Hand-over after the visit: camera quadcopter

The buyer imports for a large retail chain, which reopens the price every year. He wants a ready-to-fly camera quadcopter for beginners who like the look of professional aircraft. It is a cheap product, so cost comes before refinement, but the frame must show real metal because the box will say "alloy". Volume is 50,000 a year.

What he needs:
- One camera looks ahead. A second looks down and helps to hold position, with its lens at least 30 mm above the ground when parked.
- His catalogue already promises 110 mm standing height and 197 g take-off mass. Above 250 g his customers would have to register it, so that line is absolute.
- 10 minutes (0.17 h) of hovering on a 3.7 V pack, with a tenth of the charge left.
- Total thrust at least 1.5 times the weight at 3.7 V.
- With the rotors turning it stays inside a 370 mm square, for flying indoors.
- The pack changes by hand, without tools, and charges outside the aircraft from a 5 V USB-C lead within two hours.
- Beginners land badly. Count 50 N upward through whatever it stands on, all on one side, and 25 N upward at any single motor when it comes down tipped.
- Rotors must give way when knocked or bagged, and stay attached.
- No wires in sight.

About us: we are plastics moulders with a small press shop and a hand assembly line. Nobody here welds thin aluminium, and our moulds take at most three side cores. Each extra part number costs us in the yearly talks, so use the same piece twice where you can.

---

**Weight, thrust and current on one cell**

My tally of the pieces comes to about 218 g, and to about 236 g with leads, board components and epoxy. That is above the promised 197 g, so I size for 236 g: 0.236 × 9.81 = 2.3 N, or 0.58 N a rotor.

I estimate 7.55 A in hover. A 1.4 Ah cell then gives 1.4 × 0.9 / 7.55 × 60 = 10.0 minutes. Side plates of 0.6 mm instead of 0.5 and side guards of 2 mm instead of 1.5 would add about 2.6 g and leave 9.8 minutes. It is rated 20C, so 28 A, against 4 × 6 = 24 A when all four motor bridges stand at their limit.

The motors are bought 1503 brushless outrunners of 4000 rpm/V that drive the blades directly. Their torque constant is 9.55 / 4000 = 2.39 mN m/A: 9.5 mN m at the lasting 4 A and 14.3 mN m at the 6 A limit. Hover needs about 2.8 A, or 6.7 mN m. Full throttle at 3.7 V takes about 4.5 A, or 10.7 mN m. That is more than the motor bears for good, so the bridges fall back to 4 A after 3 seconds. In that time even 6 A warms the 1.2 g of copper by no more than 6² × 0.17 × 3 / (1.2 × 0.385) = 40 K.

**Rotors inside 370 mm**

The rotor axes stand on a 184 mm square and the rotors are 148 mm across, so the turning aircraft spans 332 mm. Rotors of 120 mm would need about 148/120 = 1.23 times the hover power and cut the flight to some 8 minutes. Filling the 370 mm square with the same gap between discs allows 167 mm, but for equal thrust the torque grows with diameter, and full throttle would go from 4.5 to 5.1 A.

Each blade turns on a shoulder screw 5.2 mm from the rotor axis. Spin opens it, and a knock folds it by about 120° either way.

**A narrow pod between two booms**

Four diagonal arms are the obvious frame. They need 4 × 115 = 460 mm of tube and four angled roots in a narrow body. I choose an H: one cross tube a side, a tee at its end, and a boom fore and aft. That takes 6 × 74 = 444 mm, two roots and one tube length for all six places. The price is twist in the cross tubes.

Moulded arms would save the tubes. For equal stiffness, an ABS tube with a 1 mm wall must be about 19 mm across, and six weigh 27 g against 14 g for aluminium. They would also show no metal.

The tubes are 6063-T6, 8 mm across with a 0.5 mm wall. The cross tubes rise 10.5° from the pod. A level tube at boom height, 85 mm, would put its 21.5 mm flange across the chassis deck at 82 mm and the main board at 87 mm. Sloping it brings the root down to 70 mm, where the side of the pod is free.

**25 N at one motor**

Where the cross tube leaves its socket, the load bends it with 25 × 64 = 1,600 N mm and twists it with 25 × 92 = 2,300 N mm. With a section modulus of 20.8 mm³ that is about 77 MPa of bending and 55 MPa of shear, or 122 MPa combined. 6063-T6 yields at 170 MPa or more.

The socket's four screws pass through a 0.5 mm aluminium side plate into upright ribs of the chassis. The lower pair carries about 57 N each, or 5.3 MPa of shear on 2 mm of full thread.

The sockets are the weak link. At their sharpest corners I estimate 35 to 50 MPa, which is about what ABS bears, so they are moulded in the skid's PA6-GF30. Gussets run to every screw, but only drop tests will settle it. The nylon's bond with epoxy is to be tested too.

**Joints without welding**

Every tube end sits in a moulded bore on four narrow lands, and epoxy fills the rest. Two keys in the bore enter a slit across the tube's end and set its angle. Two flat-ended screws under each tee hold the booms while the bond cures. No tube is drilled.

The tubes also hide the wiring. Three leads run from each motor through housing, boom, tee and cross tube, then up behind the side plate to one six-pole plug a side. Where the tubes end in the tees and sockets, the passages narrow to 6.6 mm or less against the tube's 7 mm bore, so the leads touch no cut edge there. In the motor housing the passage is open below, and the leads could rub on the boom's edge. A shrink sleeve round all three, which is not drawn, guards them there.

**What it stands on**

Legs long enough to stand on would send every landing through the arms. Instead a skid under the belly carries the aircraft, and the legs under the motors end 17.7 mm above the floor. They touch only after about 22° of roll.

The skid is glass-filled nylon, PA6-GF30. With 50 N on one runner, shared evenly, each of its two struts takes 25 N: 25 × 41.6 / 14.4 = 72 MPa at the root, against roughly 100 MPa for the moist material. The rear struts also sweep 30 mm aft, which makes their lever √(41.6² + 30²) = 51 mm and the stress at least 25 × 51.3 / 14.4 = 89 MPa. A landing on a runner's end adds to that, so the skid needs drop tests too. On a runner's end one strut bears 50 N or more, at least 144 MPa. The runner, with a section modulus of about 7.5 mm³ and its front end 39 mm from the strut, bears 50 × 39 / 7.5 = 260 MPa: struts and runners must be deeper, by an amount still to be worked out.

**A pack that pulls out backwards**

The 9 × 33 × 52 mm cell stands on edge, which keeps the pod 21.4 mm wide over its plates. Laid flat it would add 24 mm. The pack slides in from the tail on rails, and a moulded latch catches 1 mm deep in the belly. A screwed hatch would need a tool.

A USB-C buck charger sits in the pack's nose. At 1 A and 90% efficiency it loses about 0.4 W. A linear charger would lose 5 − 3.7 = 1.3 W inside a closed ABS case.

**Shell and electronics**

An ABS chassis forms the battery bay and the deck. The main board floats above it in silicone grommets, which keep the motors' buzz from the inertial sensor. The belly cover carries the downward camera, the video module and the nose with the forward camera, so the ribbons are plugged in on the bench. Windows in the chassis open the side plates' vents to the module's heat sink.

Beside the motor and battery leads the side plates rise 1 mm or more above the canopy's lower edge; with tops at 82 to 96 mm they would leave wires in sight beside the main board. No vent opens beside the battery leads. The deck runs on under the canopy's tail, where the receiver's aerial would otherwise show from below.

**Making 50,000**

Seventeen mouldings suit our presses: ABS for shell and most joints, PA6 for blades, PA6-GF30 for the skid and the arm sockets, PC for the lamp lens. None needs more than three side cores. One side plate, stamped in 5052-H32, serves left and right. One motor housing and one leg serve all four corners. Tubes are sawn and slit, and tubes and plates are anodised black. Only the blades and the side guards need two hands.

**Assembly and repair**

Each motor is screwed into its housing, its leads get their sleeve, the boom slips over them, and the leg follows. Two arms join a tee; cross tube, socket and side plate slip over the six leads, and the side cures in a jig. Both sides are screwed to the chassis, which already carries the battery plug and the main board, and are plugged in. Then come the belly, the canopy (its tail screw driven through the empty battery bay), guards, skid, blades and pack.

Blades, legs, skid and pack can be replaced singly. A bent tube costs a whole bonded side.

**Check against the brief**

- Height 110 mm: met, 109.8 mm at the power button, which rests on its switch when the aircraft is parked. Lifted through its 0.5 mm of free play it reaches 109.8 + 0.5 = 110.3 mm, still 110 in the catalogue's whole millimetres.
- 197 g: missed; estimate 236 g. Nothing cheap saves 39 g: may the catalogue state the weighed mass?
- 250 g: to be tested. The estimate leaves only 14 g, so weigh the first build.
- 10 minutes at 3.7 V: 10.0 calculated, no margin; to be tested.
- Thrust 1.5 times weight: about 4.0 / 2.3 = 1.7 calculated, or 1.7 × 4 / 4.5 = 1.5 at the lasting 4 A; to be tested.
- 370 mm square: met, 332 mm.
- Lens 30 mm up: met, 40.5 mm.
- Two cameras: met. Position hold: to be tested.
- Ready to fly: open. The hand transmitter isn't in the model and has to be chosen.
- Tool-free pack: met; the latch's life over many changes is to be tested. Charging in two hours: 1.4 Ah / 1 A = 84 minutes plus the tail; to be tested.
- 50 N on the skid: missed on a runner's end. With the load shared evenly by two struts it isn't shown to hold: 89 MPa or more at the rear root is too near the rough 100 MPa, so the deeper struts must be worked out with their sweep, then tested.
- 25 N at a motor: met in the tubes; to be tested in the sockets, tees, motor housings and legs.
- Rotors give way: met. Staying attached after knocks: to be tested.
- Visible metal: met.
- No wires in sight: missed. The arms' wires are enclosed, the side plates hide those beside the main board and, in level view, the battery leads, and the deck hides the receiver's aerial. But from behind, at a slant, the thin leads in the nose show through the 7 mm gap between the canopy and the front edge of each side plate. A web across it must clear the video module's aerial and still let the module's heat out; its shape has to be worked out. From below, at about 40°, the battery leads also show through the upper vents; they need a screen, which has to be worked out too. Heat and radio range: to be tested.
- Side cores and shared pieces: met.
- Price: not costed. Pieces, moulds and assembly at 50,000 a year have to be costed before release.

One more trade-off: there is no main switch. If the cell's protection board failed, a short could start a fire, so the board also carries a 30 A fuse. The 24 A of all four bridges at their limit are 80% of its rating.

**Open points**

- The model below has neither the deeper struts and runners nor the webs beside the nose, nor a screen for the battery leads.
- The struts and runners, the wires in sight, the sockets' tests, the choice of hand transmitter, the costing and the buyer's answer on the 197 g hold up its release.
- Added grams must be saved elsewhere: the 10 minutes have no margin.

design.py (build123d, millimetres) builds the pieces and their assembly, and ends with product, the parts list, where each made piece names the folder of its shop programs. Its other words: bodies: what moves as one, the first standing still; joins: how the copies of a body hold; joints: a tree, each at 0 in the pose drawn; after: joints that move first; holds_by: the pair that keeps a setting, or hand, or load; followers: pushed along until they touch; cables: drawn only; order: each copy with the way it comes from, and how far; show: about six seconds of the product at work; comes_out: pulls right out; limbs: a latch, tab or flap that bends as part of its piece; yearly: how many are made in a year; spec: the ratings, loads, sizes and flows of such a product; drives: what moves each axis; balances: it walks, flies, swims or balances. Part 1 of 3:

FILE: design.py
"""Alloy camera quadcopter. The nose points to -x, the aircraft's left side is -y."""

from functools import cache
from math import atan2, cos, degrees, hypot, radians, sin, tan

from build123d import *


# ---- Layout
SPAN = 92  # centre to each rotor axis, along and across
BOOM_Z = 85
TILT = 10.5  # rise of the cross tubes
ROTORS = {"front left": (-1, -1, 132), "front right": (-1, 1, 47), "rear right": (1, 1, 104), "rear left": (1, -1, 63)}  # corner, blade angle
WALL, THIN_WALL = 1.2, 1
DRAFT = 1
FINE_DRAFT = 0.6
GAP = 0.1

# ---- Thread-forming screws and their bosses
SCREW_D, SCREW_HEAD_D, SCREW_HEAD_H = 1.7, 3.2, 1.4
SHORTEST, SHORT, MEDIUM, LONG = 2.5, 4, 5, 8
SMALL_D, SMALL_HEAD_D, SMALL_HEAD_H, SMALL_PILOT_D, SMALL_CLEAR_D = 1.4, 2.7, 1.15, 1.1, 1.6
SMALL_SINK_D = 3.1
PILOT_D, PILOT_DEPTH, CLEAR_D, SINK_D, BOSS_D = 1.3, 4.6, 1.9, 3.6, 3.6

# ---- Tubes, tees and sockets
TUBE_D, TUBE_L = 8, 74  # booms and cross tubes alike
TUBE_WALL = 0.5
BORE_D, SLEEVE_D, LEAD_IN = 8.2, 10.6, 0.3
LANDS_D, LAND_W = 8.1, 0.8  # four straight lands centre the tube in each drafted bore, and epoxy fills the rest
PASSAGE_D, PASSAGE_FLARE = 6.6, 10  # narrower than the tubes' bore, so that the leads touch no cut edge
PAD_W, PAD_DROP = 3.6, 6.3  # boss of a set screw under the tee
SLIT_W, SLIT_L, SLIT_SAW_D = 1.6, 7, 40  # across each tube's ends, for the keys that clock it
TEE_HALF, TEE_BRANCH = 24, 22.5
TEE_SCREW_X = (-9, 9)
TEE_SHOULDER = 5.5
TEE_GUIDE = [(-2, -3.6), (-0.9, -1.6), (-0.4, 1.2)]  # half of the wedge that turns the leads into the branch
TEE_RIB_FROM, TEE_RIB_W, TEE_RIB_TOP = 5.4, 3, 5.8
DIMPLES, DIMPLE_PITCH, DIMPLE_Y, DIMPLE_D, DIMPLE_FLOOR = 5, 8, -1.6, 1.3, 4.7
TEE_PIPS, PIP_DROP = (-20, 17.5, 20), 5.7  # one pip points to the motor that takes blades A, two to blades B
PLATE_Y = 10.7
PLATE_T = 0.5
ROOT_Z = BOOM_Z - (SPAN - PLATE_Y) * tan(radians(TILT))
SOCKET_L = 18
SOCKET_SHOULDER = (SPAN - PLATE_Y) / cos(radians(TILT)) - TEE_SHOULDER - TUBE_L
FLANGE_L, FLANGE_H, FLANGE_T = 32, 21.5, 1.8
GUSSET_T, GUSSET_H = 3.2, 8
SOCKET_SCREWS = [(x, z) for x in (-9.5, 9.5) for z in (-5.6, 5.6)]
SOCKET_BOSS_D, SOCKET_BOSS_H, SOCKET_SEAT = 6.2, 4, 1.2
SOCKET_PEG_X, SOCKET_PEG_D, SOCKET_PEG_L = 14, 2, 1.4  # with the spigot, two pegs set the socket square on the side plate
SLANT_HOLE_D, SLANT_SINK_D = 2.2, 3.8  # holes that are cored at a slant to their screw

# ---- Motor housing, about the rotor axis at boom height, x outward
HOUSING_PLAN = [(12.4, 9.8), (9.4, 12.8), (-12.6, 12.8), (-17, 6.3), (-42, 6.3)]
BLOCK_TOP, BLOCK_RIM = -0.5, -9
SLEEVE_X = HOUSING_PLAN[-1][0]
KEEL_BEVEL = 3.6
COLLAR_D, SEAT_Z = 21.4, 2.2
FLANK = [(-41, -1), (-41, 1.2), (-26, 1.2), (-15, 3.4), (-8, 3.4), (-8, -1)]
FLANK_W = 11.2
BOOM_END = -13
TEE_STOP = SPAN + BOOM_END - TUBE_L
KEEL_SCREW_X = -33
LEG_SCREW_AT, LEG_BOSS_D, LEG_BOSS_Y = (7.1, -13.6), 4.2, 9.9  # across the head of the strut, one from each side
LUG_SIDE, LUG_INSIDE = [(5.6, -15.3), (7.8, -15.3), (8.6, -13.7), (8.8, 1), (5.4, 1)], 5.4  # reaches down into the leg
LEAD_X, LEAD_SLOT = -6, (2, 4.2)  # the motor's leads pass the seat here
CLIP_HOLE_D = 5

# ---- Leg, in the housing's frame
LEG_TOP, LEG_TIP = -10, -67.3
LEG_SIDE = [(12.3, LEG_TOP + 0.5), (-16.8, LEG_TIP), (-19, LEG_TIP), (-21.9, -58.8), (-16.3, -58.4), (-14.9, -55.5), (-4.6, -23.5), (5.6, -17), (6.6, LEG_TOP + 0.5)]
LEG_HALF_TOP, LEG_HALF_TIP = 10, 4.2
LEG_WALL = 1.1
LEG_CORE_LEAN = 22.5  # the pocket's core leaves along the leg
LEG_POCKET = [(11.5, -8), (-9.3, -49.6), (-11.4, -48.8), (-3.4, -23.8), (2.4, -8)]
FOOT_POCKET = [(-17.3, -65.8), (-18.4, -65.8), (-20.4, -59.8), (-14.2, -59.4)]
LEG_SLOT = [(5, -20.8), (-3.8, -38.4), (-5.1, -37.8), (3.6, -20.1)]
BRACE_X, BRACE_LEAN, BRACE_D, BRACE_L = -27, 18.3, 4.1, 47
DAMPER_D, DAMPER_FROM, DAMPER_POCKETS = 6, 29.5, (33.5, 38.5)  # a dummy, moulded with the brace

# ---- Motor, from its mounting face
BELL_D, BASE_H, BELL_FROM, MOTOR_H = 18, 3.2, 3.4, 10.8
STATOR_D, STACK_H, STACK_Z, TEETH, POLES = 15, 3, 4.2, 9, 12
SHAFT_D, BEARING_D, BEARING_H, BEARING_Z, POST_D, POST_H = 2, 5, 2.5, (0.2, 5.5), 6.2, 8
BELL_WALL, MAGNET_T, CAP_T, BASE_T, THREAD_RELIEF = 0.45, 0.8, 2.4, 2.2, 0.4
MOUNT_R, MOTOR_SCREW_D, MOTOR_SCREW_L, MOTOR_PITCH = 6, 1.6, 3, 0.35  # M1.6
MOTOR_SCREWS = [(MOUNT_R * cos(radians(a)), MOUNT_R * sin(radians(a))) for a in (0, 120, 240)]

# ---- Blade, about its pivot, on the bell's top
PIVOT_R, EYE_D, EYE_H = 5.2, 6.4, 5
EYE_BORE, EYE_SINK_D, EYE_FLOOR = 2.6, 3.9, 2.8
SHOULDER_D, SHOULDER_L, PIN_HEAD_D, PIN_HEAD_H, PIN_THREAD_L, PIN_KEY, PIN_KEY_DEPTH = 2.4, 3, 3.5, 1.3, 2.2, 1.5, 0.9
# along the blade; leading edge y, z; trailing edge y, z; thickness; camber. The outer half has a pitch of about 50 a turn
BLADE_ROWS = [(1.3, -2.6, 3.7, 2.6, 2.8, 2, 0), (4.5, -4.6, 4.1, 4.9, 2.3, 1.7, 0.2), (8, -6, 4.4, 6.8, 1.8, 1.4, 0.4), (14, -7.4, 4.8, 9.1, 0.9, 1.2, 0.7), (21, -8, 4.6, 10.9, 0.6, 1.1, 0.8),
              (30, -7.9, 4.4, 11.4, 0.3, 1, 0.8), (42, -7.3, 3.7, 10.8, 0.5, 0.9, 0.7), (55, -5.8, 3.1, 8.5, 1.1, 0.9, 0.5), (63, -4.6, 3, 5.9, 1.7, 0.8, 0.3), (68.5, -3.6, 3, 3.6, 2.2, 0.8, 0.2)]
BLADE_LAND = 0.6  # blunt edges that the mould can fill
MARKS, MARK_D, MARK_DEPTH = [(6, -1), (6, 1)], 1, 0.3
FOLD = (-123.5, 119.5)  # until a blade meets its twin

# ---- Canopy. Rows: x, crown, spine edge y z, step at that edge, shoulder y z, side y z
NOSE_ROWS = [(-73, 70, 6.8, 68, 0.5, 7.1, 61, 7.3, 53), (-69, 79, 7, 76.5, 0.6, 7.5, 65, 7.8, 54), (-65, 85.5, 7.4, 83, 0.7, 8.6, 69, 9.2, 55), (-58, 91.9, 8, 89.7, 0.7, 11.8, 75, 13.8, 58),
             (-54, 94.8, 8.2, 92.6, 0.7, 14.3, 78, 16.6, 59.7), (-51, 96.6, 8.4, 94.5, 0.7, 16.2, 80, 18.7, 61)]
BODY_ROWS = [NOSE_ROWS[-1], (-48, 98.3, 8.5, 96.3, 0.7, 16.9, 83.8, 18.7, 65), (-43, 100.8, 8.6, 98.8, 0.7, 17.8, 90, 18.6, 72), (-32, 105, 8.6, 103.2, 0.6, 18, 98.5, 18.3, 86), (-22, 107.6, 8.2, 106, 0.5, 17.6, 101.5, 18.3, 94), (-12, 109.2, 7.6, 107.9, 0.1, 17.4, 104, 18.2, 96.5),
             (-6, 109.1, 7, 108.1, 0, 17, 105.2, 17.4, 97), (2, 108, 6.4, 107, 0, 13.3, 104.8, 13.6, 97), (10, 106.6, 6, 105.6, 0, 12.4, 103.5, 12.8, 96), (30, 102.7, 6, 101.7, 0, 12.2, 99.6, 12.7, 92.5),
             (48, 98.8, 5.8, 97.8, 0, 11.9, 95.8, 12.4, 88.5), (57, 96.6, 5, 95.7, 0, 10.4, 93.8, 10.8, 86.5), (63, 94.8, 4, 94, 0, 7.9, 92.4, 8.2, 85), (67.5, 91.6, 2.4, 91.1, 0, 4.4, 90.2, 4.6, 83)]
LOFT_FLOOR = 40
CHIN_Z, NOSE_TOP, NOSE_LEAN = 51.3, (-72, 70.6), 19  # the nose face leans back from its top edge
TAIL_Z = 84
GUARD_SEAM = [(-50, CHIN_Z), (-50, 60.5), (-41, 57.5)]
SHOULDER_EDGE, SHOULDER_Y = [(-42.6, 84.5), (-40.4, 89), (-33, 93.6), (-23, 97.8), (-6, 99.6), (-3.4, 100.5)], 17
EDGE_LEAN = 20  # keeps the shoulder's rim square to its wall
CANOPY_EDGE = [*GUARD_SEAM, *SHOULDER_EDGE, (0, 97.8), (3, 92), (5, 85.8), (23, 85.8), (47, TAIL_Z)]
CHEEK_FIN, FIN_PROUD = [(-66.8, 73.2), (-66.6, 75.6), (-58, 80.2), (-58, 79.4)], 0.6
SCOOP, SCOOP_DEPTH = [(6.5, 97.6), (20.5, 98.4), (21.4, 93), (11, 94.6)], 0.3
LOUVRE_AT, LOUVRE_SIZE, LOUVRE_COLUMNS, LOUVRE_ROWS = (24.4, 99), (5.8, 1), (3, 7, -1.4), (5, 0.4, -2.05)  # count, step in x and z
LAMP_X, LAMP_HALF, LAMP_SWEEP, LAMP_W = (9, 21, 33), 6.3, 3, 2.5
LENS_T, LENS_MARGIN = 1.2, 1.3
BUTTON_X, BUTTON_SIZE, BUTTON_PROUD = -17.5, (15, 9), 0.6
DISH_R, DISH_DEPTH = 50, 0.25
BUTTON_SEAT, BUTTON_PLAY, STEM_D = 103, 0.2, 3
BUTTON_LIFT = 0.5  # free travel above the switch, so that the canopy never holds it pressed

# ---- Side guard
GUARD_Y, GUARD_T = 18.8, 1.5
GUARD_LEDGE = [(-40.3, 54), (-31.2, 46.6), (-21, 47.4), (-9, 48), (1.2, 49.8), (3.3, 53.5), (4.7, 58.5)]
GUARD_INSIDE = [(9.6, 70), (11.3, 77), (9, 82), (5, 88), (0, 93.6), (-5.6, 99.3)]
GUARD_OUTSIDE = [(-3.5, 100.2), (3, 95), (12, 90), (14.8, 84), (15.6, 76), (14, 69), (8.2, 58), (6.8, 51.5), (4, 45), (-6, 42.2), (-11, 42.2), (-22, 43.2), (-36.6, 40.4), (-46.6, 49.2)]
EAR_AT, EAR_D = (8.8, 89.8), 9
FOOT_SCREWS, FOOT_EAR_D = [(-4, 43.8), (2, 43.8)], 5.8
GUARD_SINK = 0.8

# ---- Side plate
FLOOR_Z, DECK_Z, POD_END = 42.4, 82.3, 49
PLATE_SIDE = [(-36.5, FLOOR_Z + GAP), (POD_END - 0.5, FLOOR_Z + GAP), (POD_END - 0.5, 85), (14, 85), (9, 96), (-3, 101.5), (-23, 99.5), (-33, 95.3), (-41, 90.2), (-41, 49)]  # its top stands behind the canopy's edge and hides the wires
PLATE_VENT_Z, PLATE_VENT_H, PLATE_VENT_X = (61, 67.9), 3, ((-36.5, -28.4), (-23.4, -20.3))
PLATE_WINDOWS = [[(26, 77), (35.8, 77), (35.8, 69), (26, 64.5)], [(26, 78.4), (35, 78.4), (35, 79.6), (26, 79.6)], [(41, 63), (46, 63), (46, 73.5), (41, 73.5)],
                 [(17.5, 47), (25, 50.6), (30, 53), (32, 55.5), (32, 61.6), (17.5, 55)], [(31.8, 50.2), (39.8, 50.2), (39.8, 54), (36.5, 58.5), (36.2, 62.5), (34.6, 62.5), (34.6, 54)],
                 [(20, 45.3), (39.8, 45.3), (39.8, 48.9), (28, 48.9)],
                 [(40.5, 57.8), (44.6, 57.8), (44.6, 60.2), (40.5, 60.2)], [(-33.5, 51.4), (-26, 51.4), (-26, 56.4), (-33.5, 56.4)], [(-21.5, 47.6), (-13.5, 47.6), (-13.5, 51), (-21.5, 51)]]
PLATE_PEGS, PEG_D, PEG_HOLE_D = [(-25, 78.5), (42.2, 77)], 1.3, 1.45
PLATE_HOLES = [(-26.3, 64.7), (-24.5, 48), (38.3, 77.2), (42.2, 48)]
PLATE_SCREWS = [(23.2, 79.3), (-38, 78.9)]
PLATE_CORNER = 0.5
ROOT_HOLE_D = 10  # the socket's spigot lines it

# ---- Chassis
BAY_HALF, CHASSIS_FRONT, DECK_FRONT = 6.55, -36.5, -42
CHASSIS_HALF = PLATE_Y - PLATE_T
CHASSIS_WINDOWS = [(18.5, 42.5, 45.5, 74), (-33.5, -20.5, 51, 75.5)]  # the front one lets the side plates' vents cool the video module
DECK_WINDOW = (18, 33, -5, 5)
TAIL_DECK = [(POD_END - 1, 10), (POD_END, 10), (POD_END, 11.8), (57, 10.4), (63, 7.8), (66.5, 4.6)]  # hides the receiver's aerial from below
ROOT_RIBS, LOW_RIBS = (7, 9.5, 12, 16), (-3.5, 0, 3.5)  # carry each arm's moment to the deck and the belly; the low ones end under the leads
BELLY_SCREW_Y = 8.55
BELLY_SCREWS, SKID_SCREWS = ([(x, s * BELLY_SCREW_Y) for x in places for s in (-1, 1)] for places in ((-34, 46), (-ROOT_RIBS[2], ROOT_RIBS[2])))
POST_L, POST_RISE, POST_PILOT, DECK_RIB = 4, 7, 6.2, 2.2
BAY_LEAD_IN = (1, 0.6)  # along and across, on the bay's mouth and the pack's nose
TAIL_SCREW_X, TAIL_SEAT = 44.5, 92.5  # the driver reaches this screw through the latch window
BOARD_Z, BOARD_T, BOARD_X, BOARD_HALF, BOARD_CORNER = 87.3, 1.2, (-42, 40), 9.4, 1.5
BOARD_TOP = BOARD_Z + BOARD_T
GROMMET_D, GROMMET_NECK, GROMMET_LIP, SQUEEZE = 4.2, 3, 0.6, 0.1
STEP_D, STEP_HEAD_D, STEP_HEAD_H, STEP_THREAD_L = 2.2, 4, 1, 3.5  # the board screw's shoulder seats on its post and so sets the squeeze
BOARD_FLOAT = 0.5  # clear under the board until the button is pressed
BOARD_SCREWS = [(x, y) for x in (-39, 37) for y in (-6.6, 6.6)]
PHASE_X, PHASE_Y, PHASE_HOLE_D = (1, 3, 5), 1.9, 1  # one socket a side: three poles for the front motor, three for the rear
NOTCH_X, NOTCH_Y = 5.8, 8.2  # the motor leads rise past the board's edges here
SUPPLY_X, SUPPLY_Y, SUPPLY_HOLE_D = -32.5, 2.7, 1.8
AERIAL_AT, LINK_X = (38.4, 0), -41.5
BARO_AT, BARO_PAD = (-25, -6), (5, 3)

# ---- Belly cover and nose
BELLY_Z, LIP_Z, BELLY_HALF = 41.2, 44.3, 13.2
RAMP_X, CHIN_X = -37.5, -50
CHIN_PLAN = [(-64.2, 8.8), (-51.5, 17.5), (-50.2, 17.5), (-49.8, 16.5), (-48, 16.5), (-41, PLATE_Y + GAP)]
RAIL_Y, RAIL_TOP = 4.7, 46
LATCH_WINDOW = (42, 47, 3.4)
NOSE_RIB_X, NOSE_PEG_Y, NOSE_SCREW_Z = -57.5, 4.4, 54  # one screw between two pegs, which the driver reaches past the video posts
CAMERA_Z, CAMERA_X, DOWN_CAMERA_X, LENS_RING_D = 62, -70.4, -32.3, 8.4
CAMERA_W, CAMERA_BODY, BARREL_D, BARREL_L, GLASS_D, GLASS_T = 8, 4, 6, 4.5, 4.4, 0.5

# ---- Skid frame. Struts: y, front edge, rear edge
SKID_TOP_HALF, STRUT_BEVEL = 4.6, 8
SKID_T, SKID_DEPTH = 3.2, (5, 3.4)  # the top plate; a strut at its root and at its foot
SPINE_W, SPINE_X = 4, (-47, -18, 26, 50)  # a rib in each runner's hollow, which runs out toward the ends
RUNNER_X, RUNNER_Y, RUNNER_EDGE, RUNNER_H = (-51, 54), (40, 46.2, 52.8), 1, 3
STRUTS = [[(2, -28.2, -21), (22, -21.1, -14.4), (45, -11.6, -4.6)], [(2, -6.5, 0.8), (22, 4.9, 12.2), (45, 24.2, 31.5)]]
SKID_EAR_D, SKID_PEGS, SKID_PEG_D = 5.4, (-21, 9), 2  # four ears are screwed through the belly into the chassis
FLOOR_RIBS, FLOOR_RIB_HALF = (-24, -18, -12, -6, 0, 6, 12), 6.85  # across the belly above the skid, from wall to wall

# ---- Battery pack
PACK_X, PACK_Z, PACK_HALF, PACK_WALL, PACK_SEAM = (-15, 51), (RAIL_TOP, 82), 6.35, 1, 3
HOOK_Z, HOOK_W, HOOK_REACH, HOOK_BARB = 65, 8, 6, 0.4
CELL = (52, 9, 33)  # 903350; it has 1.2 of room to swell
CELL_BOARD = 2
FUSE, FUSE_RISE = (3.1, 3.1, 10.1), 2  # on the protection board, between the charger and the battery socket
TAPE = (16, 0.5)
PACK_PAD_X = (36, 47)  # runs under the deck, so that the pack can't lift off its catch
LATCH_HALF, LATCH_ROOT, LATCH_BARB, LATCH_TIP, LATCH_Z, BARB_DROP = 3, 31.5, 46.8, 58.5, 42.6, 1.2
LATCH_T, LATCH_SWING = (2.4, 1.5), 6.4  # thickness at the root and under the pack's end, which stops the latch
GRIP_Z, GRIP_T = 47.2, (3.2, 1.4)  # a finger on this ledge and the thumb under the latch free the pack and draw it out
GRIP_RIBS, GRIP_PITCH, GRIP_RISE = 3, 2, 0.5
PLUG_Z, PLUG_H, PLUG_HALF, PLUG_L, PIN_D, PIN_L, SOCKET_DEPTH = 75, 4, 4.7, 9, 2, 5.5, 7
PLUG_FLANGE, STOP_T = (1.6, 6.3), 1.7  # each flange of the plug lies between two ribs of the chassis
CHARGER_Z, CHARGER_Y, CHARGER = 53.5, -0.3, (8.5, 0.8, 12)
USB = (6.8, 3.16, 8.94)  # USB type C receptacle
CHARGE_LAMP, CHARGE_LAMP_D = (7.6, 3), 1.5
CHARGE_COIL = (3, 1.5, 3)  # a buck charger stays cool in the closed case

# ---- Electronics
VIDEO_AT, VIDEO_SIZE, VIDEO_T = (-28.25, 4, 62), (18.5, 21), 0.8
VIDEO_SLOT = 4  # how deep the board stands in its two posts
SHIELD_AT, SHIELD, SINK, SINK_FINS = (2.5, 1.5), (11, 14, 1.8), (14, 14, 6), 6
SWITCH_W, SWITCH_BODY, SWITCH_H, SWITCH_KNOB, SWITCH_TRAVEL = 6, 3.5, 7, 3.5, 0.25
LINK_SOCKET = (4.2, 6, 2.9)  # JST SH, 4 poles
MOTOR_SOCKET, MOTOR_PLUG_H, POLE_OFFSET = (14, 4.2, 5), 7.5, 0.4  # 6 poles at 2.0, top entry; height when mated
PHASE_WIRE, SUPPLY_WIRE, LINK_WIRE, RIBBON, AERIAL_WIRE = 1.2, 2.3, 0.6, 0.3, 0.8
LEAD_PITCH, LEAD_BEND = 1.35, 3.7

UP = (Align.CENTER, Align.CENTER, Align.MIN)
DOWN = (Align.CENTER, Align.CENTER, Align.MAX)
FAR = 200


def profile(plane, points, radius=0):
    """A polygon on the plane, as a sketch."""
    turn = sum(a[0] * b[1] - b[0] * a[1] for a, b in zip(points, [*points[1:], points[0]]))
    with BuildSketch(plane) as sketch:
        Polygon(*(points if turn > 0 else points[::-1]), align=None)
        if radius:
            fillet(sketch.vertices(), radius)
    return sketch.sketch


def corners(x0, x1, y0, y1):
    return [(x0, y0), (x1, y0), (x1, y1), (x0, y1)]


def both_sides(half):
    """A plan from its half at +y."""
    return [*half, *[(x, -y) for x, y in reversed(half)]]


def inset(points, by):
    """The polygon with every side moved inward."""
    turn = 1 if sum(a[0] * b[1] - b[0] * a[1] for a, b in zip(points, [*points[1:], points[0]])) > 0 else -1
    moved = []
    for a, b, c in zip([points[-1], *points], points, [*points[1:], points[0]]):
        u, v = (Vector(b) - Vector(a)).normalized(), (Vector(c) - Vector(b)).normalized()
        step = Vector(-u.Y - v.Y, u.X + v.X) * (turn * by / (1 + u.dot(v)))
        moved.append((b[0] + step.X, b[1] + step.Y))
    return moved


def cone(at, way, d, length, draft=DRAFT):
    """A boss or core pin that is d across at its foot and narrows along way."""
    foot, head = d / 2, d / 2 - length * tan(radians(draft))
    plane = Plane(origin=at, z_dir=way)
    return Solid.make_cone(foot, head, length, plane) if draft else Solid.make_cylinder(foot, length, plane)


def facing(at, way):
    """A screw's place: its head bears at this point and looks along way."""
    return Plane(origin=at, z_dir=way).location


def blend(rows, count):
    """Rows at even steps on curves that pass through the given ones and never overshoot them."""
    steps = [hypot(b[0] - a[0], max(abs(v - u) for u, v in zip(a[1:4], b[1:4]))) for a, b in zip(rows, rows[1:])]
    rates = [[(v - u) / h for u, v in zip(a, b)] for a, b, h in zip(rows, rows[1:], steps)]
    slopes = [rates[0], *([2 * p * q / (p + q) if p * q > 0 else 0 for p, q in zip(a, b)] for a, b in zip(rates, rates[1:])), rates[-1]]
    out = []
    for i in range(count):
        s, k = i * sum(steps) / (count - 1), 0
        while k < len(steps) - 1 and s > steps[k]:
            s, k = s - steps[k], k + 1
        t, h = s / steps[k], steps[k]
        out.append([(1 + 2 * t) * (1 - t) ** 2 * a + t * (1 - t) ** 2 * h * p + t * t * (3 - 2 * t) * b + t * t * (t - 1) * h * q for a, b, p, q in zip(rows[k], rows[k + 1], slopes[k], slopes[k + 1])])
    return out


# ---------------------------------------------------------------- Canopy, button and lamp lens

def canopy_section(x, top, wc, zc, step, wk, zk, ws, zs):
    """Across the canopy at x: a crowned spine with a small step at each edge, a shoulder and a drafted side."""
    edge_y, edge_z = wc - 0.8, zc + step + 1.5 * (top - zc - step) / wc
    foot = ws + (zs - LOFT_FLOOR) * tan(radians(FINE_DRAFT))
    edges = [Edge.make_bezier((x, -edge_y, edge_z), (x, 0, 2 * top - edge_z), (x, edge_y, edge_z)), Edge.make_line((x, foot, LOFT_FLOOR), (x, -foot, LOFT_FLOOR))]
    for s in (-1, 1):
        edges += [Edge.make_line((x, s * edge_y, edge_z), (x, s * wc, zc)), Edge.make_bezier((x, s * wc, zc), (x, s * wk, zk), (x, s * ws, zs)), Edge.make_line((x, s * ws, zs), (x, s * foot, LOFT_FLOOR))]
    return Wire(edges)


@cache
def canopy_body(wall=0):
    """The canopy's outer body, or with a wall the room inside it."""
    nose = blend(NOSE_ROWS, 9)
    rows = nose + blend(BODY_ROWS, 36)[1:]
    if wall:
        inner = []
        for k, (x, top, wc, zc, step, wk, zk, ws, zs) in enumerate(rows):
            near = rows[max(k - 1, 0):k + 2]
            down, side = (wall * max(hypot(1, (b[i] - a[i]) / (b[0] - a[0])) for a, b in zip(near, near[1:])) for i in (1, 7))
            lean = atan2(zc - zk, wk - wc)
            inner.append([x, top - down, wc - side * sin(lean), zc + step / 2 - down, 0, wk - side, zk - down * cos(lean), ws - side, zs - wall / 2])
        rows = [row for row in inner if row[0] < inner[-1][0] - 0.7 * wall]
    front, rear = (Solid.make_loft([canopy_section(*row) for row in part]) for part in (rows[:len(nose)], rows[len(nose) - 1:]))
    return front.fuse(rear)


def nose_x(z, behind=0):
    return NOSE_TOP[0] + (NOSE_TOP[1] - z) * tan(radians(NOSE_LEAN)) + behind


def canopy_trim():
    """The canopy as seen from the side."""
    tail = BODY_ROWS[-1][0]
    edge = [(nose_x(CHIN_Z, WALL + GAP), CHIN_Z), *CANOPY_EDGE, (tail - 0.1, TAIL_Z), (tail - 1.3, 115), (nose_x(115, WALL + GAP), 115)]
    sections = []
    for y in (-20, -13, 13, 20):
        moved = inset(edge, (abs(y) - SHOULDER_Y) * tan(radians(EDGE_LEAN)))
        sections.append(Wire.make_polygon([(x, y, z) for x, z in (new if old in SHOULDER_EDGE else old for old, new in zip(edge, moved))]))
    return Solid.make_loft(sections, ruled=True)


def oval(z, grow=0):
    with BuildSketch(Plane.XY.offset(z)) as sketch:
        with Locations((BUTTON_X, 0)):
            SlotOverall(BUTTON_SIZE[0] + 2 * grow, BUTTON_SIZE[1] + 2 * grow)
    return sketch.sketch


def lamp_window(x, grow=0):
    """One of the swept bars across the spine."""
    with BuildSketch(Plane.XY.offset(95)) as sketch:
        SlotArc(Edge.make_three_point_arc((x + LAMP_SWEEP, -LAMP_HALF), (x, 0), (x + LAMP_SWEEP, LAMP_HALF)), LAMP_W + 2 * grow)
    return sketch.sketch


def louvres():
    """The slots of the tail's grille, through both sides."""
    (columns, cx, cz), (rows, rx, rz) = LOUVRE_COLUMNS, LOUVRE_ROWS
    with BuildPart() as slots:
        with BuildSketch(Plane.XZ.offset(-20)):
            with Locations(*[(LOUVRE_AT[0] + i * cx + k * rx, LOUVRE_AT[1] + i * cz + k * rz) for i in range(columns) for k in range(rows)]):
                Rectangle(*LOUVRE_SIZE, rotation=degrees(atan2(cz, cx)))
        extrude(amount=40)
    return slots.part


@cache
def canopy_skin():
    """The canopy before it is hollowed."""
    with BuildPart() as skin:
        add(canopy_body())
        add(canopy_trim(), mode=Mode.INTERSECT)
        for s in (-1, 1):
            fin = extrude(profile(Plane.XZ.offset(-s * 6), CHEEK_FIN), 15, dir=(0, s, 0), mode=Mode.PRIVATE)
            add(fin & canopy_body().translate((0, s * FIN_PROUD, 0)))
            scoop = extrude(profile(Plane.XZ.offset(-s * 6), SCOOP, 0.8), 15, dir=(0, s, 0), mode=Mode.PRIVATE)
            add(scoop - canopy_body().translate((0, -s * SCOOP_DEPTH, 0)), mode=Mode.SUBTRACT)
            add(cone((EAR_AT[0], s * (GUARD_Y - GUARD_T), EAR_AT[1]), (0, -s, 0), BOSS_D + 0.6, 5, -DRAFT))
            add(cone((EAR_AT[0], s * (GUARD_Y - GUARD_T), EAR_AT[1]), (0, -s, 0), PILOT_D, 6, 0), mode=Mode.SUBTRACT)
        add(louvres(), mode=Mode.SUBTRACT)
        for x in LAMP_X:
            extrude(lamp_window(x), 20, dir=(0, 0, 1), mode=Mode.SUBTRACT)
    return skin.part


def button_collar():
    return extrude(oval(BUTTON_SEAT, BUTTON_PLAY + WALL), 6.5, taper=-DRAFT, mode=Mode.PRIVATE)


def button_hole():
    return extrude(oval(BUTTON_SEAT - 0.5, BUTTON_PLAY), 9, taper=FINE_DRAFT, mode=Mode.PRIVATE)


@cache
def canopy_room():
    with BuildPart() as room:
        add(canopy_body(WALL))
        add(button_collar(), mode=Mode.SUBTRACT)  # guides the button
        add(cone((TAIL_SCREW_X, 0, TAIL_SEAT), (0, 0, 1), BOSS_D, 7, -FINE_DRAFT), mode=Mode.SUBTRACT)
        add(cone((TAIL_SCREW_X, 0, TAIL_SEAT), (0, 0, 1), PILOT_D, 7, FINE_DRAFT) & canopy_body(WALL))
    return room.part


def make_canopy():
    with BuildPart() as canopy:
        add(canopy_skin())
        add(canopy_room(), mode=Mode.SUBTRACT)
        add(button_hole(), mode=Mode.SUBTRACT)
    return canopy.part


def make_power_button():
    flange = BUTTON_SEAT - BUTTON_LIFT
    with BuildPart() as button:
        extrude(oval(flange), 9, taper=FINE_DRAFT)
        add(canopy_body().translate((0, 0, BUTTON_PROUD)), mode=Mode.INTERSECT)
        extrude(oval(flange, 1), -1)  # flange
        hollow = extrude(oval(flange - 1, -1), 8.5, taper=DRAFT, mode=Mode.PRIVATE)
        add(hollow & canopy_body().translate((0, 0, BUTTON_PROUD - WALL)), mode=Mode.SUBTRACT)
        foot = BOARD_TOP + SWITCH_H
        add(cone((BUTTON_X, 0, foot), (0, 0, 1), STEM_D, 108.6 - foot, -FINE_DRAFT))  # stem down to the switch
        crown, normal = max(canopy_body().find_intersection_points(Axis((BUTTON_X, 0, 0), (0, 0, 1))), key=lambda hit: hit[0].Z)
        with Locations(crown + Vector(0, 0, BUTTON_PROUD) + normal * (DISH_R - DISH_DEPTH)):
            Sphere(DISH_R, rotation=(90, 0, 0), mode=Mode.SUBTRACT)
    return button.part


def lens_plan():
    return corners(LAMP_X[0] - LAMP_W / 2 - LENS_MARGIN, LAMP_X[-1] + LAMP_W / 2 + LAMP_SWEEP + LENS_MARGIN, -LAMP_HALF - LAMP_W / 2 - 0.5, LAMP_HALF + LAMP_W / 2 + 0.5)


def make_lamp_lens():
    with BuildPart() as lens:
        extrude(profile(Plane.XY.offset(92), lens_plan(), 1.5), 20)
        add(canopy_body(WALL), mode=Mode.INTERSECT)
        for x in LAMP_X:
            add(extrude(lamp_window(x, -GAP), 20, dir=(0, 0, 1), mode=Mode.PRIVATE) & canopy_body())
        add(canopy_body(WALL + LENS_T), mode=Mode.SUBTRACT)
    return lens.part


# ---------------------------------------------------------------- Pod

def make_side_guard_left():
    face = Plane.XZ.offset(GUARD_Y)
    with BuildPart() as guard:
        with BuildSketch(face):
            seam = [(x + GAP, z - GAP) for x, z in GUARD_SEAM]
            add(profile(Plane.XY, [*seam, *GUARD_LEDGE, *GUARD_INSIDE, *GUARD_OUTSIDE]))
            with Locations(EAR_AT):
                Circle(EAR_D / 2)
            with Locations(*FOOT_SCREWS):
                Circle(FOOT_EAR_D / 2)
        extrude(amount=-GUARD_T)
        band = inset([*GUARD_LEDGE, (GUARD_LEDGE[-1][0], 70), (GUARD_LEDGE[0][0], 70)], -1.5)[1:len(GUARD_LEDGE) - 1]
        (x0, z0), (x1, z1) = GUARD_LEDGE[0], GUARD_LEDGE[-1]
        ledge = [*GUARD_LEDGE, (x1 + 1.45, z1 - 0.4), *band[::-1], (x0 - 0.95, z0 - 1.15)]
        extrude(profile(face.offset(-GUARD_T), ledge), GUARD_T + PLATE_Y + 2 * GAP - GUARD_Y, taper=DRAFT)
        for x, z in [EAR_AT, *FOOT_SCREWS]:
            with Locations(face.location * Pos(x, z)):
                CounterBoreHole(CLEAR_D / 2, SINK_D / 2, GUARD_SINK, GUARD_T)
    return guard.part


def make_side_guard_right():
    with BuildPart() as guard:
        add(mirror(make_side_guard_left(), Plane.XZ, mode=Mode.PRIVATE))
    return guard.part


def plate_windows():
    return PLATE_WINDOWS + [corners(x0, x1, z - PLATE_VENT_H / 2, z + PLATE_VENT_H / 2) for x0, x1 in PLATE_VENT_X for z in PLATE_VENT_Z]


def plate_holes():
    screws = PLATE_SCREWS + [(x, ROOT_Z + z) for x, z in SOCKET_SCREWS]
    root = [((0, ROOT_Z), ROOT_HOLE_D), *[((s * SOCKET_PEG_X, ROOT_Z), SOCKET_PEG_D + GAP) for s in (-1, 1)]]
    return [(at, CLEAR_D) for at in screws] + [(at, PEG_HOLE_D) for at in PLATE_PEGS + PLATE_HOLES] + root


def make_side_plate():
    with BuildPart() as plate:
        with BuildSketch():
            add(profile(Plane.XY, PLATE_SIDE, 2 * PLATE_CORNER))
            for window in plate_windows():
                add(profile(Plane.XY, window, PLATE_CORNER), mode=Mode.SUBTRACT)
            for at, d in plate_holes():
                with Locations(at):
                    Circle(d / 2, mode=Mode.SUBTRACT)
        extrude(amount=PLATE_T)
    return plate.part


def chassis_bay():
    """The open underside of the chassis, between its walls, which flare at the rear to lead the pack in."""
    foot, mouth, (along, across) = BAY_HALF + (DECK_Z - FLOOR_Z) * tan(radians(FINE_DRAFT)), POD_END - 0.5, BAY_LEAD_IN
    stations = [(-60, 0), (mouth - along, 0), (mouth, across), (60, across)]
    return Solid.make_loft([Wire.make_polygon([(x, -foot - w, FLOOR_Z), (x, foot + w, FLOOR_Z), (x, BAY_HALF + w, DECK_Z), (x, -BAY_HALF - w, DECK_Z)]) for x, w in stations], ruled=True)


def tail_screw_way():
    head = cone((TAIL_SCREW_X, 0, TAIL_SEAT - WALL), (0, 0, -1), SINK_D, TAIL_SEAT - WALL - DECK_Z, -DRAFT)
    return head + cone((TAIL_SCREW_X, 0, TAIL_SEAT), (0, 0, -1), CLEAR_D, WALL, 0)


def make_chassis():
    side = BAY_HALF + WALL + 0.15
    wall = [(CHASSIS_FRONT, FLOOR_Z), (POD_END - 0.5, FLOOR_Z), (POD_END - 0.5, DECK_Z), (DECK_FRONT + 1, DECK_Z), (DECK_FRONT + 1, 76), (CHASSIS_FRONT, 72)]
    stop, top, notch = PACK_X[0] - GAP, DECK_Z + WALL, ROOT_RIBS[0] - WALL / 2
    low, high = sorted({ROOT_Z + z for _, z in SOCKET_SCREWS})
    ribs = [corners(x - POST_L / 2, x + POST_L / 2, FLOOR_Z, FLOOR_Z + POST_RISE) for x in {x for x, _ in BELLY_SCREWS + SKID_SCREWS}]
    ribs += [corners(s * x - WALL / 2, s * x + WALL / 2, FLOOR_Z, DECK_Z) for x in ROOT_RIBS for s in (-1, 1)]
    ribs += [corners(x - WALL / 2, x + WALL / 2, FLOOR_Z, low) for x in LOW_RIBS] + [corners(-ROOT_RIBS[0], ROOT_RIBS[0], low - WALL, low)]
    ribs += [corners(s * ROOT_RIBS[0], s * ROOT_RIBS[2], z - BOSS_D / 2, z + BOSS_D / 2) for z in (low, high) for s in (-1, 1)]  # take the socket's screws
    ribs += [corners(POD_END - 0.5 - THIN_WALL, POD_END - 0.5, FLOOR_Z, DECK_Z)]  # backs the plate's rear edge
    with BuildPart() as chassis:
        extrude(profile(Plane.XZ, wall), side, both=True)
        for s in (-1, 1):
            for rib in ribs:
                extrude(profile(Plane.XZ.offset(-s * side), rib), CHASSIS_HALF - side, dir=(0, s, 0))
            for x, z in PLATE_SCREWS + PLATE_PEGS:
                add(cone((x, s * side, z), (0, s, 0), BOSS_D + 0.4, CHASSIS_HALF - side))
            for x, z in PLATE_PEGS:
                add(cone((x, s * CHASSIS_HALF, z), (0, s, 0), PEG_D, PLATE_T, 5))
            for x, z in PLATE_SCREWS + [(x, ROOT_Z + z) for x, z in SOCKET_SCREWS]:
                add(cone((x, 0, z), (0, s, 0), PILOT_D, CHASSIS_HALF, 0), mode=Mode.SUBTRACT)
        for window in CHASSIS_WINDOWS:
            extrude(profile(Plane.XZ, corners(*window), 2), side, both=True, mode=Mode.SUBTRACT)
        add(chassis_bay(), mode=Mode.SUBTRACT)
        behind = stop - STOP_T - PLUG_FLANGE[0] - GAP
        for s in (-1, 1):  # the rear ribs stop the pack, and both pairs hold the plug
            for x, drop in ((stop, 8), (behind, PLUG_H / 2 + 1)):
                extrude(profile(Plane.XY.offset(DECK_Z), corners(x - STOP_T, x, s * (PLUG_HALF + GAP), s * (side - 0.3))), PLUG_Z - drop - DECK_Z, taper=FINE_DRAFT)
        extrude(profile(Plane.XY.offset(DECK_Z), corners(stop - PLUG_L, stop, -0.75, 0.75)), PLUG_Z + PLUG_H / 2 - DECK_Z, taper=FINE_DRAFT)  # the plug's seat
        with BuildSketch(Plane.XY.offset(DECK_Z)):
            add(profile(Plane.XY, corners(DECK_FRONT, POD_END - 0.5, -CHASSIS_HALF, CHASSIS_HALF)))
            add(profile(Plane.XY, both_sides(TAIL_DECK)))
            for s in (-1, 1):
                add(profile(Plane.XY, corners(-notch, notch, s * side, s * BELLY_HALF)), mode=Mode.SUBTRACT)
            add(profile(Plane.XY, corners(*DECK_WINDOW), 2), mode=Mode.SUBTRACT)
            with Locations((SUPPLY_X + 0.5, 0)):
                RectangleRounded(5, 2 * SUPPLY_Y + 4, 1.5, mode=Mode.SUBTRACT)
        extrude(amount=WALL)
        for x, y in BOARD_SCREWS:
            add(cone((x, y, top), (0, 0, 1), GROMMET_D + 0.2, BOARD_Z - GROMMET_LIP + SQUEEZE - top))
            add(cone((x, y, BOARD_Z), (0, 0, -1), SMALL_PILOT_D, BOARD_Z - DECK_Z - 0.3, FINE_DRAFT), mode=Mode.SUBTRACT)
        add(cone((BUTTON_X, 0, top), (0, 0, 1), STEM_D, BOARD_Z - BOARD_FLOAT - top))  # these two stop the board when the button or a plug is pressed
        extrude(profile(Plane.XY.offset(top), corners(-PHASE_X[-1], PHASE_X[-1], -WALL / 2, WALL / 2)), BOARD_Z - BOARD_FLOAT - top, taper=DRAFT)
        extrude(profile(Plane.XY.offset(top), corners(BUTTON_X - 0.9, BUTTON_X + 0.9, -side, side)), DECK_RIB)
        add(cone((TAIL_SCREW_X, 0, top), (0, 0, 1), SINK_D + 2.4, TAIL_SEAT - top))  # carries the canopy's tail
        add(tail_screw_way(), mode=Mode.SUBTRACT)
        for x, y in BELLY_SCREWS + SKID_SCREWS:
            add(cone((x, y, FLOOR_Z), (0, 0, 1), SMALL_PILOT_D, POST_PILOT, FINE_DRAFT), mode=Mode.SUBTRACT)
    return chassis.part


def belly_line(lift=0):
    """The belly's underside from chin to tail, seen from the side."""
    shift = lift * 0.35
    return [(-FAR, CHIN_Z - WALL + lift), (CHIN_X + shift, CHIN_Z - WALL + lift), (RAMP_X + shift, BELLY_Z + lift), (FAR, BELLY_Z + lift)]


def camera_pocket(plane, depth):
    """A solid block for the walls round a camera's body, standing on the plane."""
    with BuildPart() as pocket:
        with BuildSketch(plane):
            Rectangle(CAMERA_W + 2.2, CAMERA_W + 2.2)
        extrude(amount=depth, taper=FINE_DRAFT)
    return pocket.part


def make_belly_cover():
    rail = PLATE_Y + GAP
    with BuildPart() as belly:
        extrude(profile(Plane.XZ, belly_line() + belly_line(WALL)[::-1]), 20, both=True)
        extrude(profile(Plane.XY.offset(30), both_sides([*CHIN_PLAN, (POD_END, rail)])), 30, mode=Mode.INTERSECT)
        for s in (-1, 1):  # lips outside the side plates, rails under the pack
            lip = [(RAMP_X, s * (rail - GAP)), (RAMP_X, s * rail), (RAMP_X + 3, s * BELLY_HALF), (POD_END, s * BELLY_HALF), (POD_END, s * (rail - GAP))]
            extrude(profile(Plane.XY.offset(BELLY_Z), lip), WALL)
            extrude(profile(Plane.XY.offset(FLOOR_Z), lip[1:-1] + [(POD_END, s * rail)]), LIP_Z - FLOOR_Z)
            extrude(profile(Plane.XY.offset(FLOOR_Z), corners(PACK_X[0], POD_END - 1, s * (RAIL_Y - WALL / 2), s * (RAIL_Y + WALL / 2))), RAIL_TOP - FLOOR_Z, taper=DRAFT)
            for x, z in FOOT_SCREWS:
                add(cone((x, s * rail, z), (0, s, 0), BOSS_D + 0.2, GUARD_Y - GUARD_T - rail))
                add(cone((x, s * (GUARD_Y - GUARD_T), z), (0, -s, 0), PILOT_D, PILOT_DEPTH, 0), mode=Mode.SUBTRACT)
        with BuildSketch(Plane.XY.offset(FLOOR_Z)):
            with Locations(*[(x, 0) for x in FLOOR_RIBS]):
                Rectangle(WALL, 2 * FLOOR_RIB_HALF)
        extrude(amount=RAIL_TOP - FLOOR_Z - 0.5, taper=2 * DRAFT)
        (x, y, z), (length, height) = VIDEO_AT, VIDEO_SIZE
        for s in (-1, 1):  # slotted posts for the video board
            post = corners(x + s * (length / 2 - 0.9), x + s * (length / 2 + 1.4), y - VIDEO_T - 1.3, y + 1.3)
            extrude(profile(Plane.XY.offset(FLOOR_Z), post), z - height / 2 + VIDEO_SLOT - FLOOR_Z, taper=FINE_DRAFT)
        slot = corners(x - length / 2 - GAP, x + length / 2 + GAP, y - VIDEO_T - GAP, y + GAP)
        extrude(profile(Plane.XY.offset(z - height / 2), slot), VIDEO_SLOT, taper=-FINE_DRAFT, mode=Mode.SUBTRACT)
        add(cone((DOWN_CAMERA_X, 0, FLOOR_Z), (0, 0, 1), BARREL_D + 2.4, BARREL_L - WALL))  # seat of the downward camera
        add(cone((DOWN_CAMERA_X, 0, BELLY_Z + BARREL_L), (0, 0, -1), BARREL_D + 0.2, BARREL_L, FINE_DRAFT), mode=Mode.SUBTRACT)
        extrude(profile(Plane.XY.offset(CHIN_Z), corners(NOSE_RIB_X, NOSE_RIB_X + WALL + 0.1, -7, 7)), NOSE_SCREW_Z + 2 - CHIN_Z, taper=FINE_DRAFT)
        for y in (-NOSE_PEG_Y, 0, NOSE_PEG_Y):
            extrude(profile(Plane.YZ.offset(NOSE_RIB_X - 1), [(y - 0.95, NOSE_SCREW_Z - 0.95), (y + 0.95, NOSE_SCREW_Z - 0.95), (y + 1.05, 60), (y - 1.05, 60)]), 4, mode=Mode.SUBTRACT)
        with BuildSketch(Plane.XY.offset(BELLY_Z)):
            with Locations(*BELLY_SCREWS, *SKID_SCREWS):
                Circle(SMALL_CLEAR_D / 2)
            with Locations(*[(x, 0) for x in SKID_PEGS]):
                Circle(SKID_PEG_D / 2 + GAP)
            add(profile(Plane.XY, corners(*LATCH_WINDOW[:2], -LATCH_WINDOW[2], LATCH_WINDOW[2])))
        extrude(amount=WALL, mode=Mode.SUBTRACT)
    return belly.part


def make_nose_housing():
    seat = CAMERA_X + BARREL_L
    with BuildPart() as nose:
        extrude(profile(Plane.XZ, [(nose_x(CHIN_Z), CHIN_Z), (nose_x(CHIN_Z, WALL), CHIN_Z), (nose_x(80, WALL), 80), (nose_x(80), 80)]), 20, both=True)
        add(canopy_body().translate((-GAP, 0, 0)), mode=Mode.INTERSECT)
        ahead = extrude(profile(Plane.XZ, [(nose_x(40, WALL / 2), 40), (-90, 40), (-90, 80), (nose_x(80, WALL / 2), 80)]), 20, both=True, mode=Mode.PRIVATE)
        add(cone((CAMERA_X - 0.6, 0, CAMERA_Z), (1, 0, 0), LENS_RING_D, 5, -3) & ahead)
        add(camera_pocket(Plane.YZ.shift_origin((0, 0, CAMERA_Z)).offset(CAMERA_X - 1), BARREL_L + CAMERA_BODY) - ahead)
        with BuildSketch(Plane.YZ.shift_origin((0, 0, CAMERA_Z)).offset(seat)):
            Rectangle(CAMERA_W + GAP, CAMERA_W + GAP)
        extrude(amount=CAMERA_BODY, taper=-FINE_DRAFT, mode=Mode.SUBTRACT)
        add(cone((seat, 0, CAMERA_Z), (-1, 0, 0), BARREL_D + GAP, 8, -DRAFT), mode=Mode.SUBTRACT)
        for s in (-1, 1):
            add(cone((NOSE_RIB_X + WALL, s * NOSE_PEG_Y, NOSE_SCREW_Z), (-1, 0, 0), SCREW_D, 12, -DRAFT) - ahead)
        add(cone((NOSE_RIB_X, 0, NOSE_SCREW_Z), (-1, 0, 0), BOSS_D - 0.2, 11, -FINE_DRAFT) - ahead)
        add(cone((NOSE_RIB_X, 0, NOSE_SCREW_Z), (-1, 0, 0), PILOT_D, 7, FINE_DRAFT), mode=Mode.SUBTRACT)
    return nose.part


def skid_underside():
    """The skid's underside from the centre plane outward, seen from the front: top plate, strut at 45 degrees, hollow runner."""
    inner, ridge, outer = RUNNER_Y
    knee, hollow = SKID_TOP_HALF + SKID_T - SKID_DEPTH[0], RUNNER_H - THIN_WALL
    return [(0, BELLY_Z - SKID_T), (knee, BELLY_Z - SKID_T), (SKID_TOP_HALF + BELLY_Z - SKID_DEPTH[1] - 6, 6), (inner, 0), (inner + 1.2, 0), (ridge - 0.8, hollow), (ridge + 0.8, hollow), (outer - 1.2, 0), (outer, 0)]


def skid_ears():
    """Their undersides."""
    with BuildSketch(Plane.XY.offset(BELLY_Z - SKID_T)) as ears:
        with Locations(*{(x, 0) for x, _ in SKID_SCREWS}):
            SlotCenterToCenter(2 * BELLY_SCREW_Y, SKID_EAR_D, rotation=90)
    return ears.sketch


def make_skid_frame():
    inner, ridge, outer = RUNNER_Y
    under, bevel = skid_underside(), 6 * tan(radians(STRUT_BEVEL))
    with BuildPart() as skid:
        for rows in STRUTS:
            sections = []
            for y, front, rear in rows:
                z = BELLY_Z + SKID_TOP_HALF - sum(SKID_DEPTH) / 2 - y
                sections.append(profile(Plane.XZ.offset(-y), [(front - bevel, z - 6), (rear + bevel, z - 6), (rear - bevel, z + 6), (front + bevel, z + 6)]))
            loft(sections)
        top = corners(STRUTS[0][0][1], SKID_SCREWS[-1][0] + SKID_EAR_D / 2 + 0.5, -SKID_TOP_HALF, SKID_TOP_HALF)
        extrude(profile(Plane.XY.offset(BELLY_Z), top), -SKID_DEPTH[0] - 1, taper=-DRAFT)
        slope = [(outer, WALL), (ridge, RUNNER_H - 0.5), (SKID_TOP_HALF + BELLY_Z - 2, 2), (SKID_TOP_HALF, BELLY_Z), (0, BELLY_Z)]
        extrude(profile(Plane.YZ, under + slope), 60, both=True, mode=Mode.INTERSECT)
        runner = [*under[3:], (outer, RUNNER_EDGE), (ridge + 1, RUNNER_H), (ridge - 1, RUNNER_H), (inner, RUNNER_EDGE)]
        extrude(profile(Plane.YZ.offset(RUNNER_X[0]), runner), RUNNER_X[1] - RUNNER_X[0])
        roof = RUNNER_H - THIN_WALL + 0.2
        extrude(profile(Plane.XZ.offset(-ridge), list(zip(SPINE_X, (roof, 0, 0, roof)))), SPINE_W / 2, both=True)
        mirror(about=Plane.XZ)
        extrude(skid_ears(), SKID_T, dir=(0, 0, 1), taper=DRAFT)
        for x in SKID_PEGS:
            add(cone((x, 0, BELLY_Z), (0, 0, 1), SKID_PEG_D, WALL, 8))
        with Locations(*[facing((x, y, BELLY_Z - SKID_T), (0, 0, -1)) for x, y in SKID_SCREWS]):
            CounterBoreHole(SMALL_CLEAR_D / 2, SMALL_SINK_D / 2, SKID_T - WALL, SKID_T)
    return skid.part


# ---------------------------------------------------------------- Arms

SLIT_CENTRE = TUBE_L / 2 - SLIT_L + SLIT_SAW_D / 2  # where the saw stands when the slit has its depth

def make_boom():
    with BuildPart() as boom:
        with BuildSketch(Plane.YZ):
            Circle(TUBE_D / 2)
            Circle(TUBE_D / 2 - TUBE_WALL, mode=Mode.SUBTRACT)
        extrude(amount=TUBE_L / 2, both=True)
        with Locations((-SLIT_CENTRE, 0), (SLIT_CENTRE, 0)):
            Cylinder(SLIT_SAW_D / 2, SLIT_W, mode=Mode.SUBTRACT)
    return boom.part


def make_cross_tube():
    with BuildPart() as cross:
        add(make_boom())
    return cross.part


def tube_seat(at, way, length, across):
    """The bore for a tube: it opens from its shoulder toward a chamfered mouth. Two keys stand at the shoulder, in the direction across."""
    plane, mouth = Plane(origin=at, x_dir=across, z_dir=way), BORE_D / 2 + (length - LEAD_IN) * tan(radians(0.5))
    half, top, land = SLIT_W / 2 - 0.07, SLIT_L - 0.8, LANDS_D / 2
    with BuildPart() as bore:
        revolve(profile(Plane.XZ, [(0, 0), (BORE_D / 2, 0), (mouth, length - LEAD_IN), (mouth + LEAD_IN / 2, length), (0, length)]), Axis.Z)
        for turn in range(45, 360, 90):
            rib = [(land, 0), (land + 1, 0), (land + 1, length - 1), (land + 0.5, length - 1), (land, length - 2.5)]
            extrude(profile(Plane.XZ.rotated((0, 0, turn)), rib), LAND_W / 2, both=True, mode=Mode.SUBTRACT)
        for turn in (0, 180):
            key = both_sides([(0, half + GAP / 2), (top - 1, half), (top, half - LEAD_IN)])
            extrude(profile(Plane.YZ.rotated((0, 0, turn)).offset(TUBE_D / 2 - TUBE_WALL), [(y, z) for z, y in key]), 1, mode=Mode.SUBTRACT)
    return plane.location * bore.part


def socket_bore():
    return tube_seat((0, 0, SOCKET_SHOULDER), (0, 0, 1), SOCKET_L - SOCKET_SHOULDER, (1, 0, 0))


def tee_bores():
    """The seats of the two booms and of the cross tube, each with its passage for the leads."""
    level = (0, cos(radians(TILT)), sin(radians(TILT)))
    guide = extrude(profile(Plane.XY, TEE_GUIDE + [(-x, y) for x, y in reversed(TEE_GUIDE)]), TUBE_D, both=True, mode=Mode.PRIVATE)
    runs = [tube_seat((s * TEE_STOP, 0, 0), (s, 0, 0), TEE_HALF - TEE_STOP, level) + cone((s * TEE_STOP, 0, 0), (-s, 0, 0), PASSAGE_D, TEE_STOP) for s in (-1, 1)]
    branch = tube_seat((0, TEE_SHOULDER, 0), (0, 1, 0), TEE_BRANCH - TEE_SHOULDER, (1, 0, 0)) + cone((0, TEE_SHOULDER, 0), (0, -1, 0), PASSAGE_D - 0.4, TEE_SHOULDER)
    return [bore - guide for bore in (*runs, branch)]


def make_tee():
    with BuildPart() as tee:
        Cylinder(SLEEVE_D / 2, 2 * TEE_HALF, rotation=(0, 90, 0))
        add(cone((0, 0, 0), (0, 1, 0), SLEEVE_D - 0.2, TEE_BRANCH, 0))
        with BuildSketch(Plane.XY.offset(TEE_RIB_TOP)):
            with Locations((0, TEE_BRANCH)):
                SlotOverall(2 * (TEE_BRANCH - TEE_RIB_FROM), TEE_RIB_W, rotation=90)
        extrude(amount=-WALL, taper=-5)
        split(bisect_by=Plane.XZ.offset(-TEE_BRANCH))
        for x in TEE_SCREW_X:
            add(cone((x, 0, -PAD_DROP), (0, 0, 1), PAD_W, 2, -10))
        for x in TEE_PIPS:
            add(cone((x, 0, -PIP_DROP), (0, 0, 1), DIMPLE_D, 0.8, -10))
        for bore in tee_bores():
            add(bore, mode=Mode.SUBTRACT)
        for x in TEE_SCREW_X:
            add(cone((x, 0, 0), (0, 0, -1), PILOT_D, PAD_DROP, 0), mode=Mode.SUBTRACT)
        with Locations((0, DIMPLE_Y, DIMPLE_FLOOR)):
            with GridLocations(DIMPLE_PITCH, 0, DIMPLES, 1):
                Cylinder(DIMPLE_D / 2, 1, align=UP, mode=Mode.SUBTRACT)
    return tee.part


PLATE_FACE = Plane.XY.rotated((TILT, 0, 0))  # the side plate, seen from the socket, whose z is the tube's axis and whose y points up


def socket_slab(low, high):
    with BuildPart() as slab:
        with Locations(PLATE_FACE.offset(low)):
            Box(FAR, FAR, high - low, align=UP)
    return slab.part


def make_arm_socket():
    with BuildPart() as socket:
        extrude(profile(Plane.XY.offset(-5), corners(-FLANGE_L / 2, FLANGE_L / 2, -FLANGE_H / 2, FLANGE_H / 2), 1), 10)
        add(socket_slab(0, FLANGE_T), mode=Mode.INTERSECT)
        add(cone((0, 0, SOCKET_L), (0, 0, -1), SLEEVE_D, SOCKET_L + 3, -DRAFT) & socket_slab(0, FAR))
        for x, d, length in ((0, ROOT_HOLE_D - GAP, PLATE_T + GAP), (-SOCKET_PEG_X, SOCKET_PEG_D, SOCKET_PEG_L), (SOCKET_PEG_X, SOCKET_PEG_D, SOCKET_PEG_L)):
            add(cone((x, 0, 0), -PLATE_FACE.z_dir, d, length, TILT + DRAFT))
        for x, z in SOCKET_SCREWS:
            seat = PLATE_FACE.from_local_coords((x, z, SOCKET_SEAT))
            add(cone(seat - Vector(0, 0, 3), (0, 0, 1), SOCKET_BOSS_D, 8, 2) & socket_slab(0, SOCKET_BOSS_H))
            web = Plane(origin=(0, 0, 0), x_dir=(seat.X, seat.Y, 0), z_dir=(seat.Y, -seat.X, 0))
            reach = hypot(seat.X, seat.Y) - SOCKET_BOSS_D / 2 + 1
            gusset = extrude(profile(web, [(4.5, -3), (reach, -3), (reach - 0.2, seat.Z + 2.6), (4.5, GUSSET_H)]), GUSSET_T, both=True, mode=Mode.PRIVATE)
            thickness = extrude(profile(Plane(origin=(0, 0, -3), x_dir=web.x_dir, z_dir=(0, 0, 1)), corners(0, FLANGE_L, -GUSSET_T / 2, GUSSET_T / 2)), GUSSET_H + 4, taper=FINE_DRAFT, mode=Mode.PRIVATE)
            add(gusset & thickness & socket_slab(0, FAR))
            add(cone(seat - Vector(0, 0, 1), (0, 0, 1), SLANT_SINK_D, GUSSET_H, -DRAFT) & socket_slab(SOCKET_SEAT, FAR), mode=Mode.SUBTRACT)
            add(cone(PLATE_FACE.from_local_coords((x, z, SOCKET_SEAT / 2)) - Vector(0, 0, 2), (0, 0, 1), SLANT_HOLE_D, 4, 0), mode=Mode.SUBTRACT)
        add(socket_bore(), mode=Mode.SUBTRACT)
        add(cone((0, 0, SOCKET_SHOULDER), (0, 0, -1), PASSAGE_D, 6, -PASSAGE_FLARE), mode=Mode.SUBTRACT)
    return socket.part


@cache
def housing_skin():
    """The motor housing before it is hollowed."""
    with BuildPart() as skin:
        extrude(profile(Plane.XY.offset(BLOCK_RIM), both_sides(HOUSING_PLAN)), BLOCK_TOP - BLOCK_RIM, taper=DRAFT)
        chamfer([edge for edge in skin.edges().group_by(Axis.Z)[-1] if edge.center().X > SLEEVE_X + 1], 0.35)
        extrude(profile(Plane.XZ, [(SLEEVE_X - 1, BLOCK_RIM + KEEL_BEVEL + 1), (SLEEVE_X + KEEL_BEVEL + 1, BLOCK_RIM - 1), (SLEEVE_X - 1, BLOCK_RIM - 1)]), 10, both=True, mode=Mode.SUBTRACT)
        add(cone((SLEEVE_X, 0, 0), (1, 0, 0), SLEEVE_D, -SLEEVE_X - 7, 0))
        flank = extrude(profile(Plane.XZ, FLANK), 10, both=True, mode=Mode.PRIVATE)
        add(flank & extrude(profile(Plane.XY.offset(-1), corners(-50, 0, -FLANK_W / 2, FLANK_W / 2)), 6, taper=4, mode=Mode.PRIVATE))
        r = COLLAR_D / 2
        revolve(profile(Plane.XZ, [(0, BLOCK_TOP - 0.5), (r + 0.1, BLOCK_TOP - 0.5), (r - 0.1, SEAT_Z - 0.8), (r - 0.35, SEAT_Z - 0.25), (r - 0.9, SEAT_Z), (0, SEAT_Z)]), Axis.Z)
        add(cone((0, 0, SEAT_Z), (0, 0, 1), BELL_D + 0.5, 5, -3), mode=Mode.SUBTRACT)
    return skin.part


def housing_bore():
    return tube_seat((BOOM_END, 0, 0), (-1, 0, 0), BOOM_END - SLEEVE_X, (0, 1, 0))
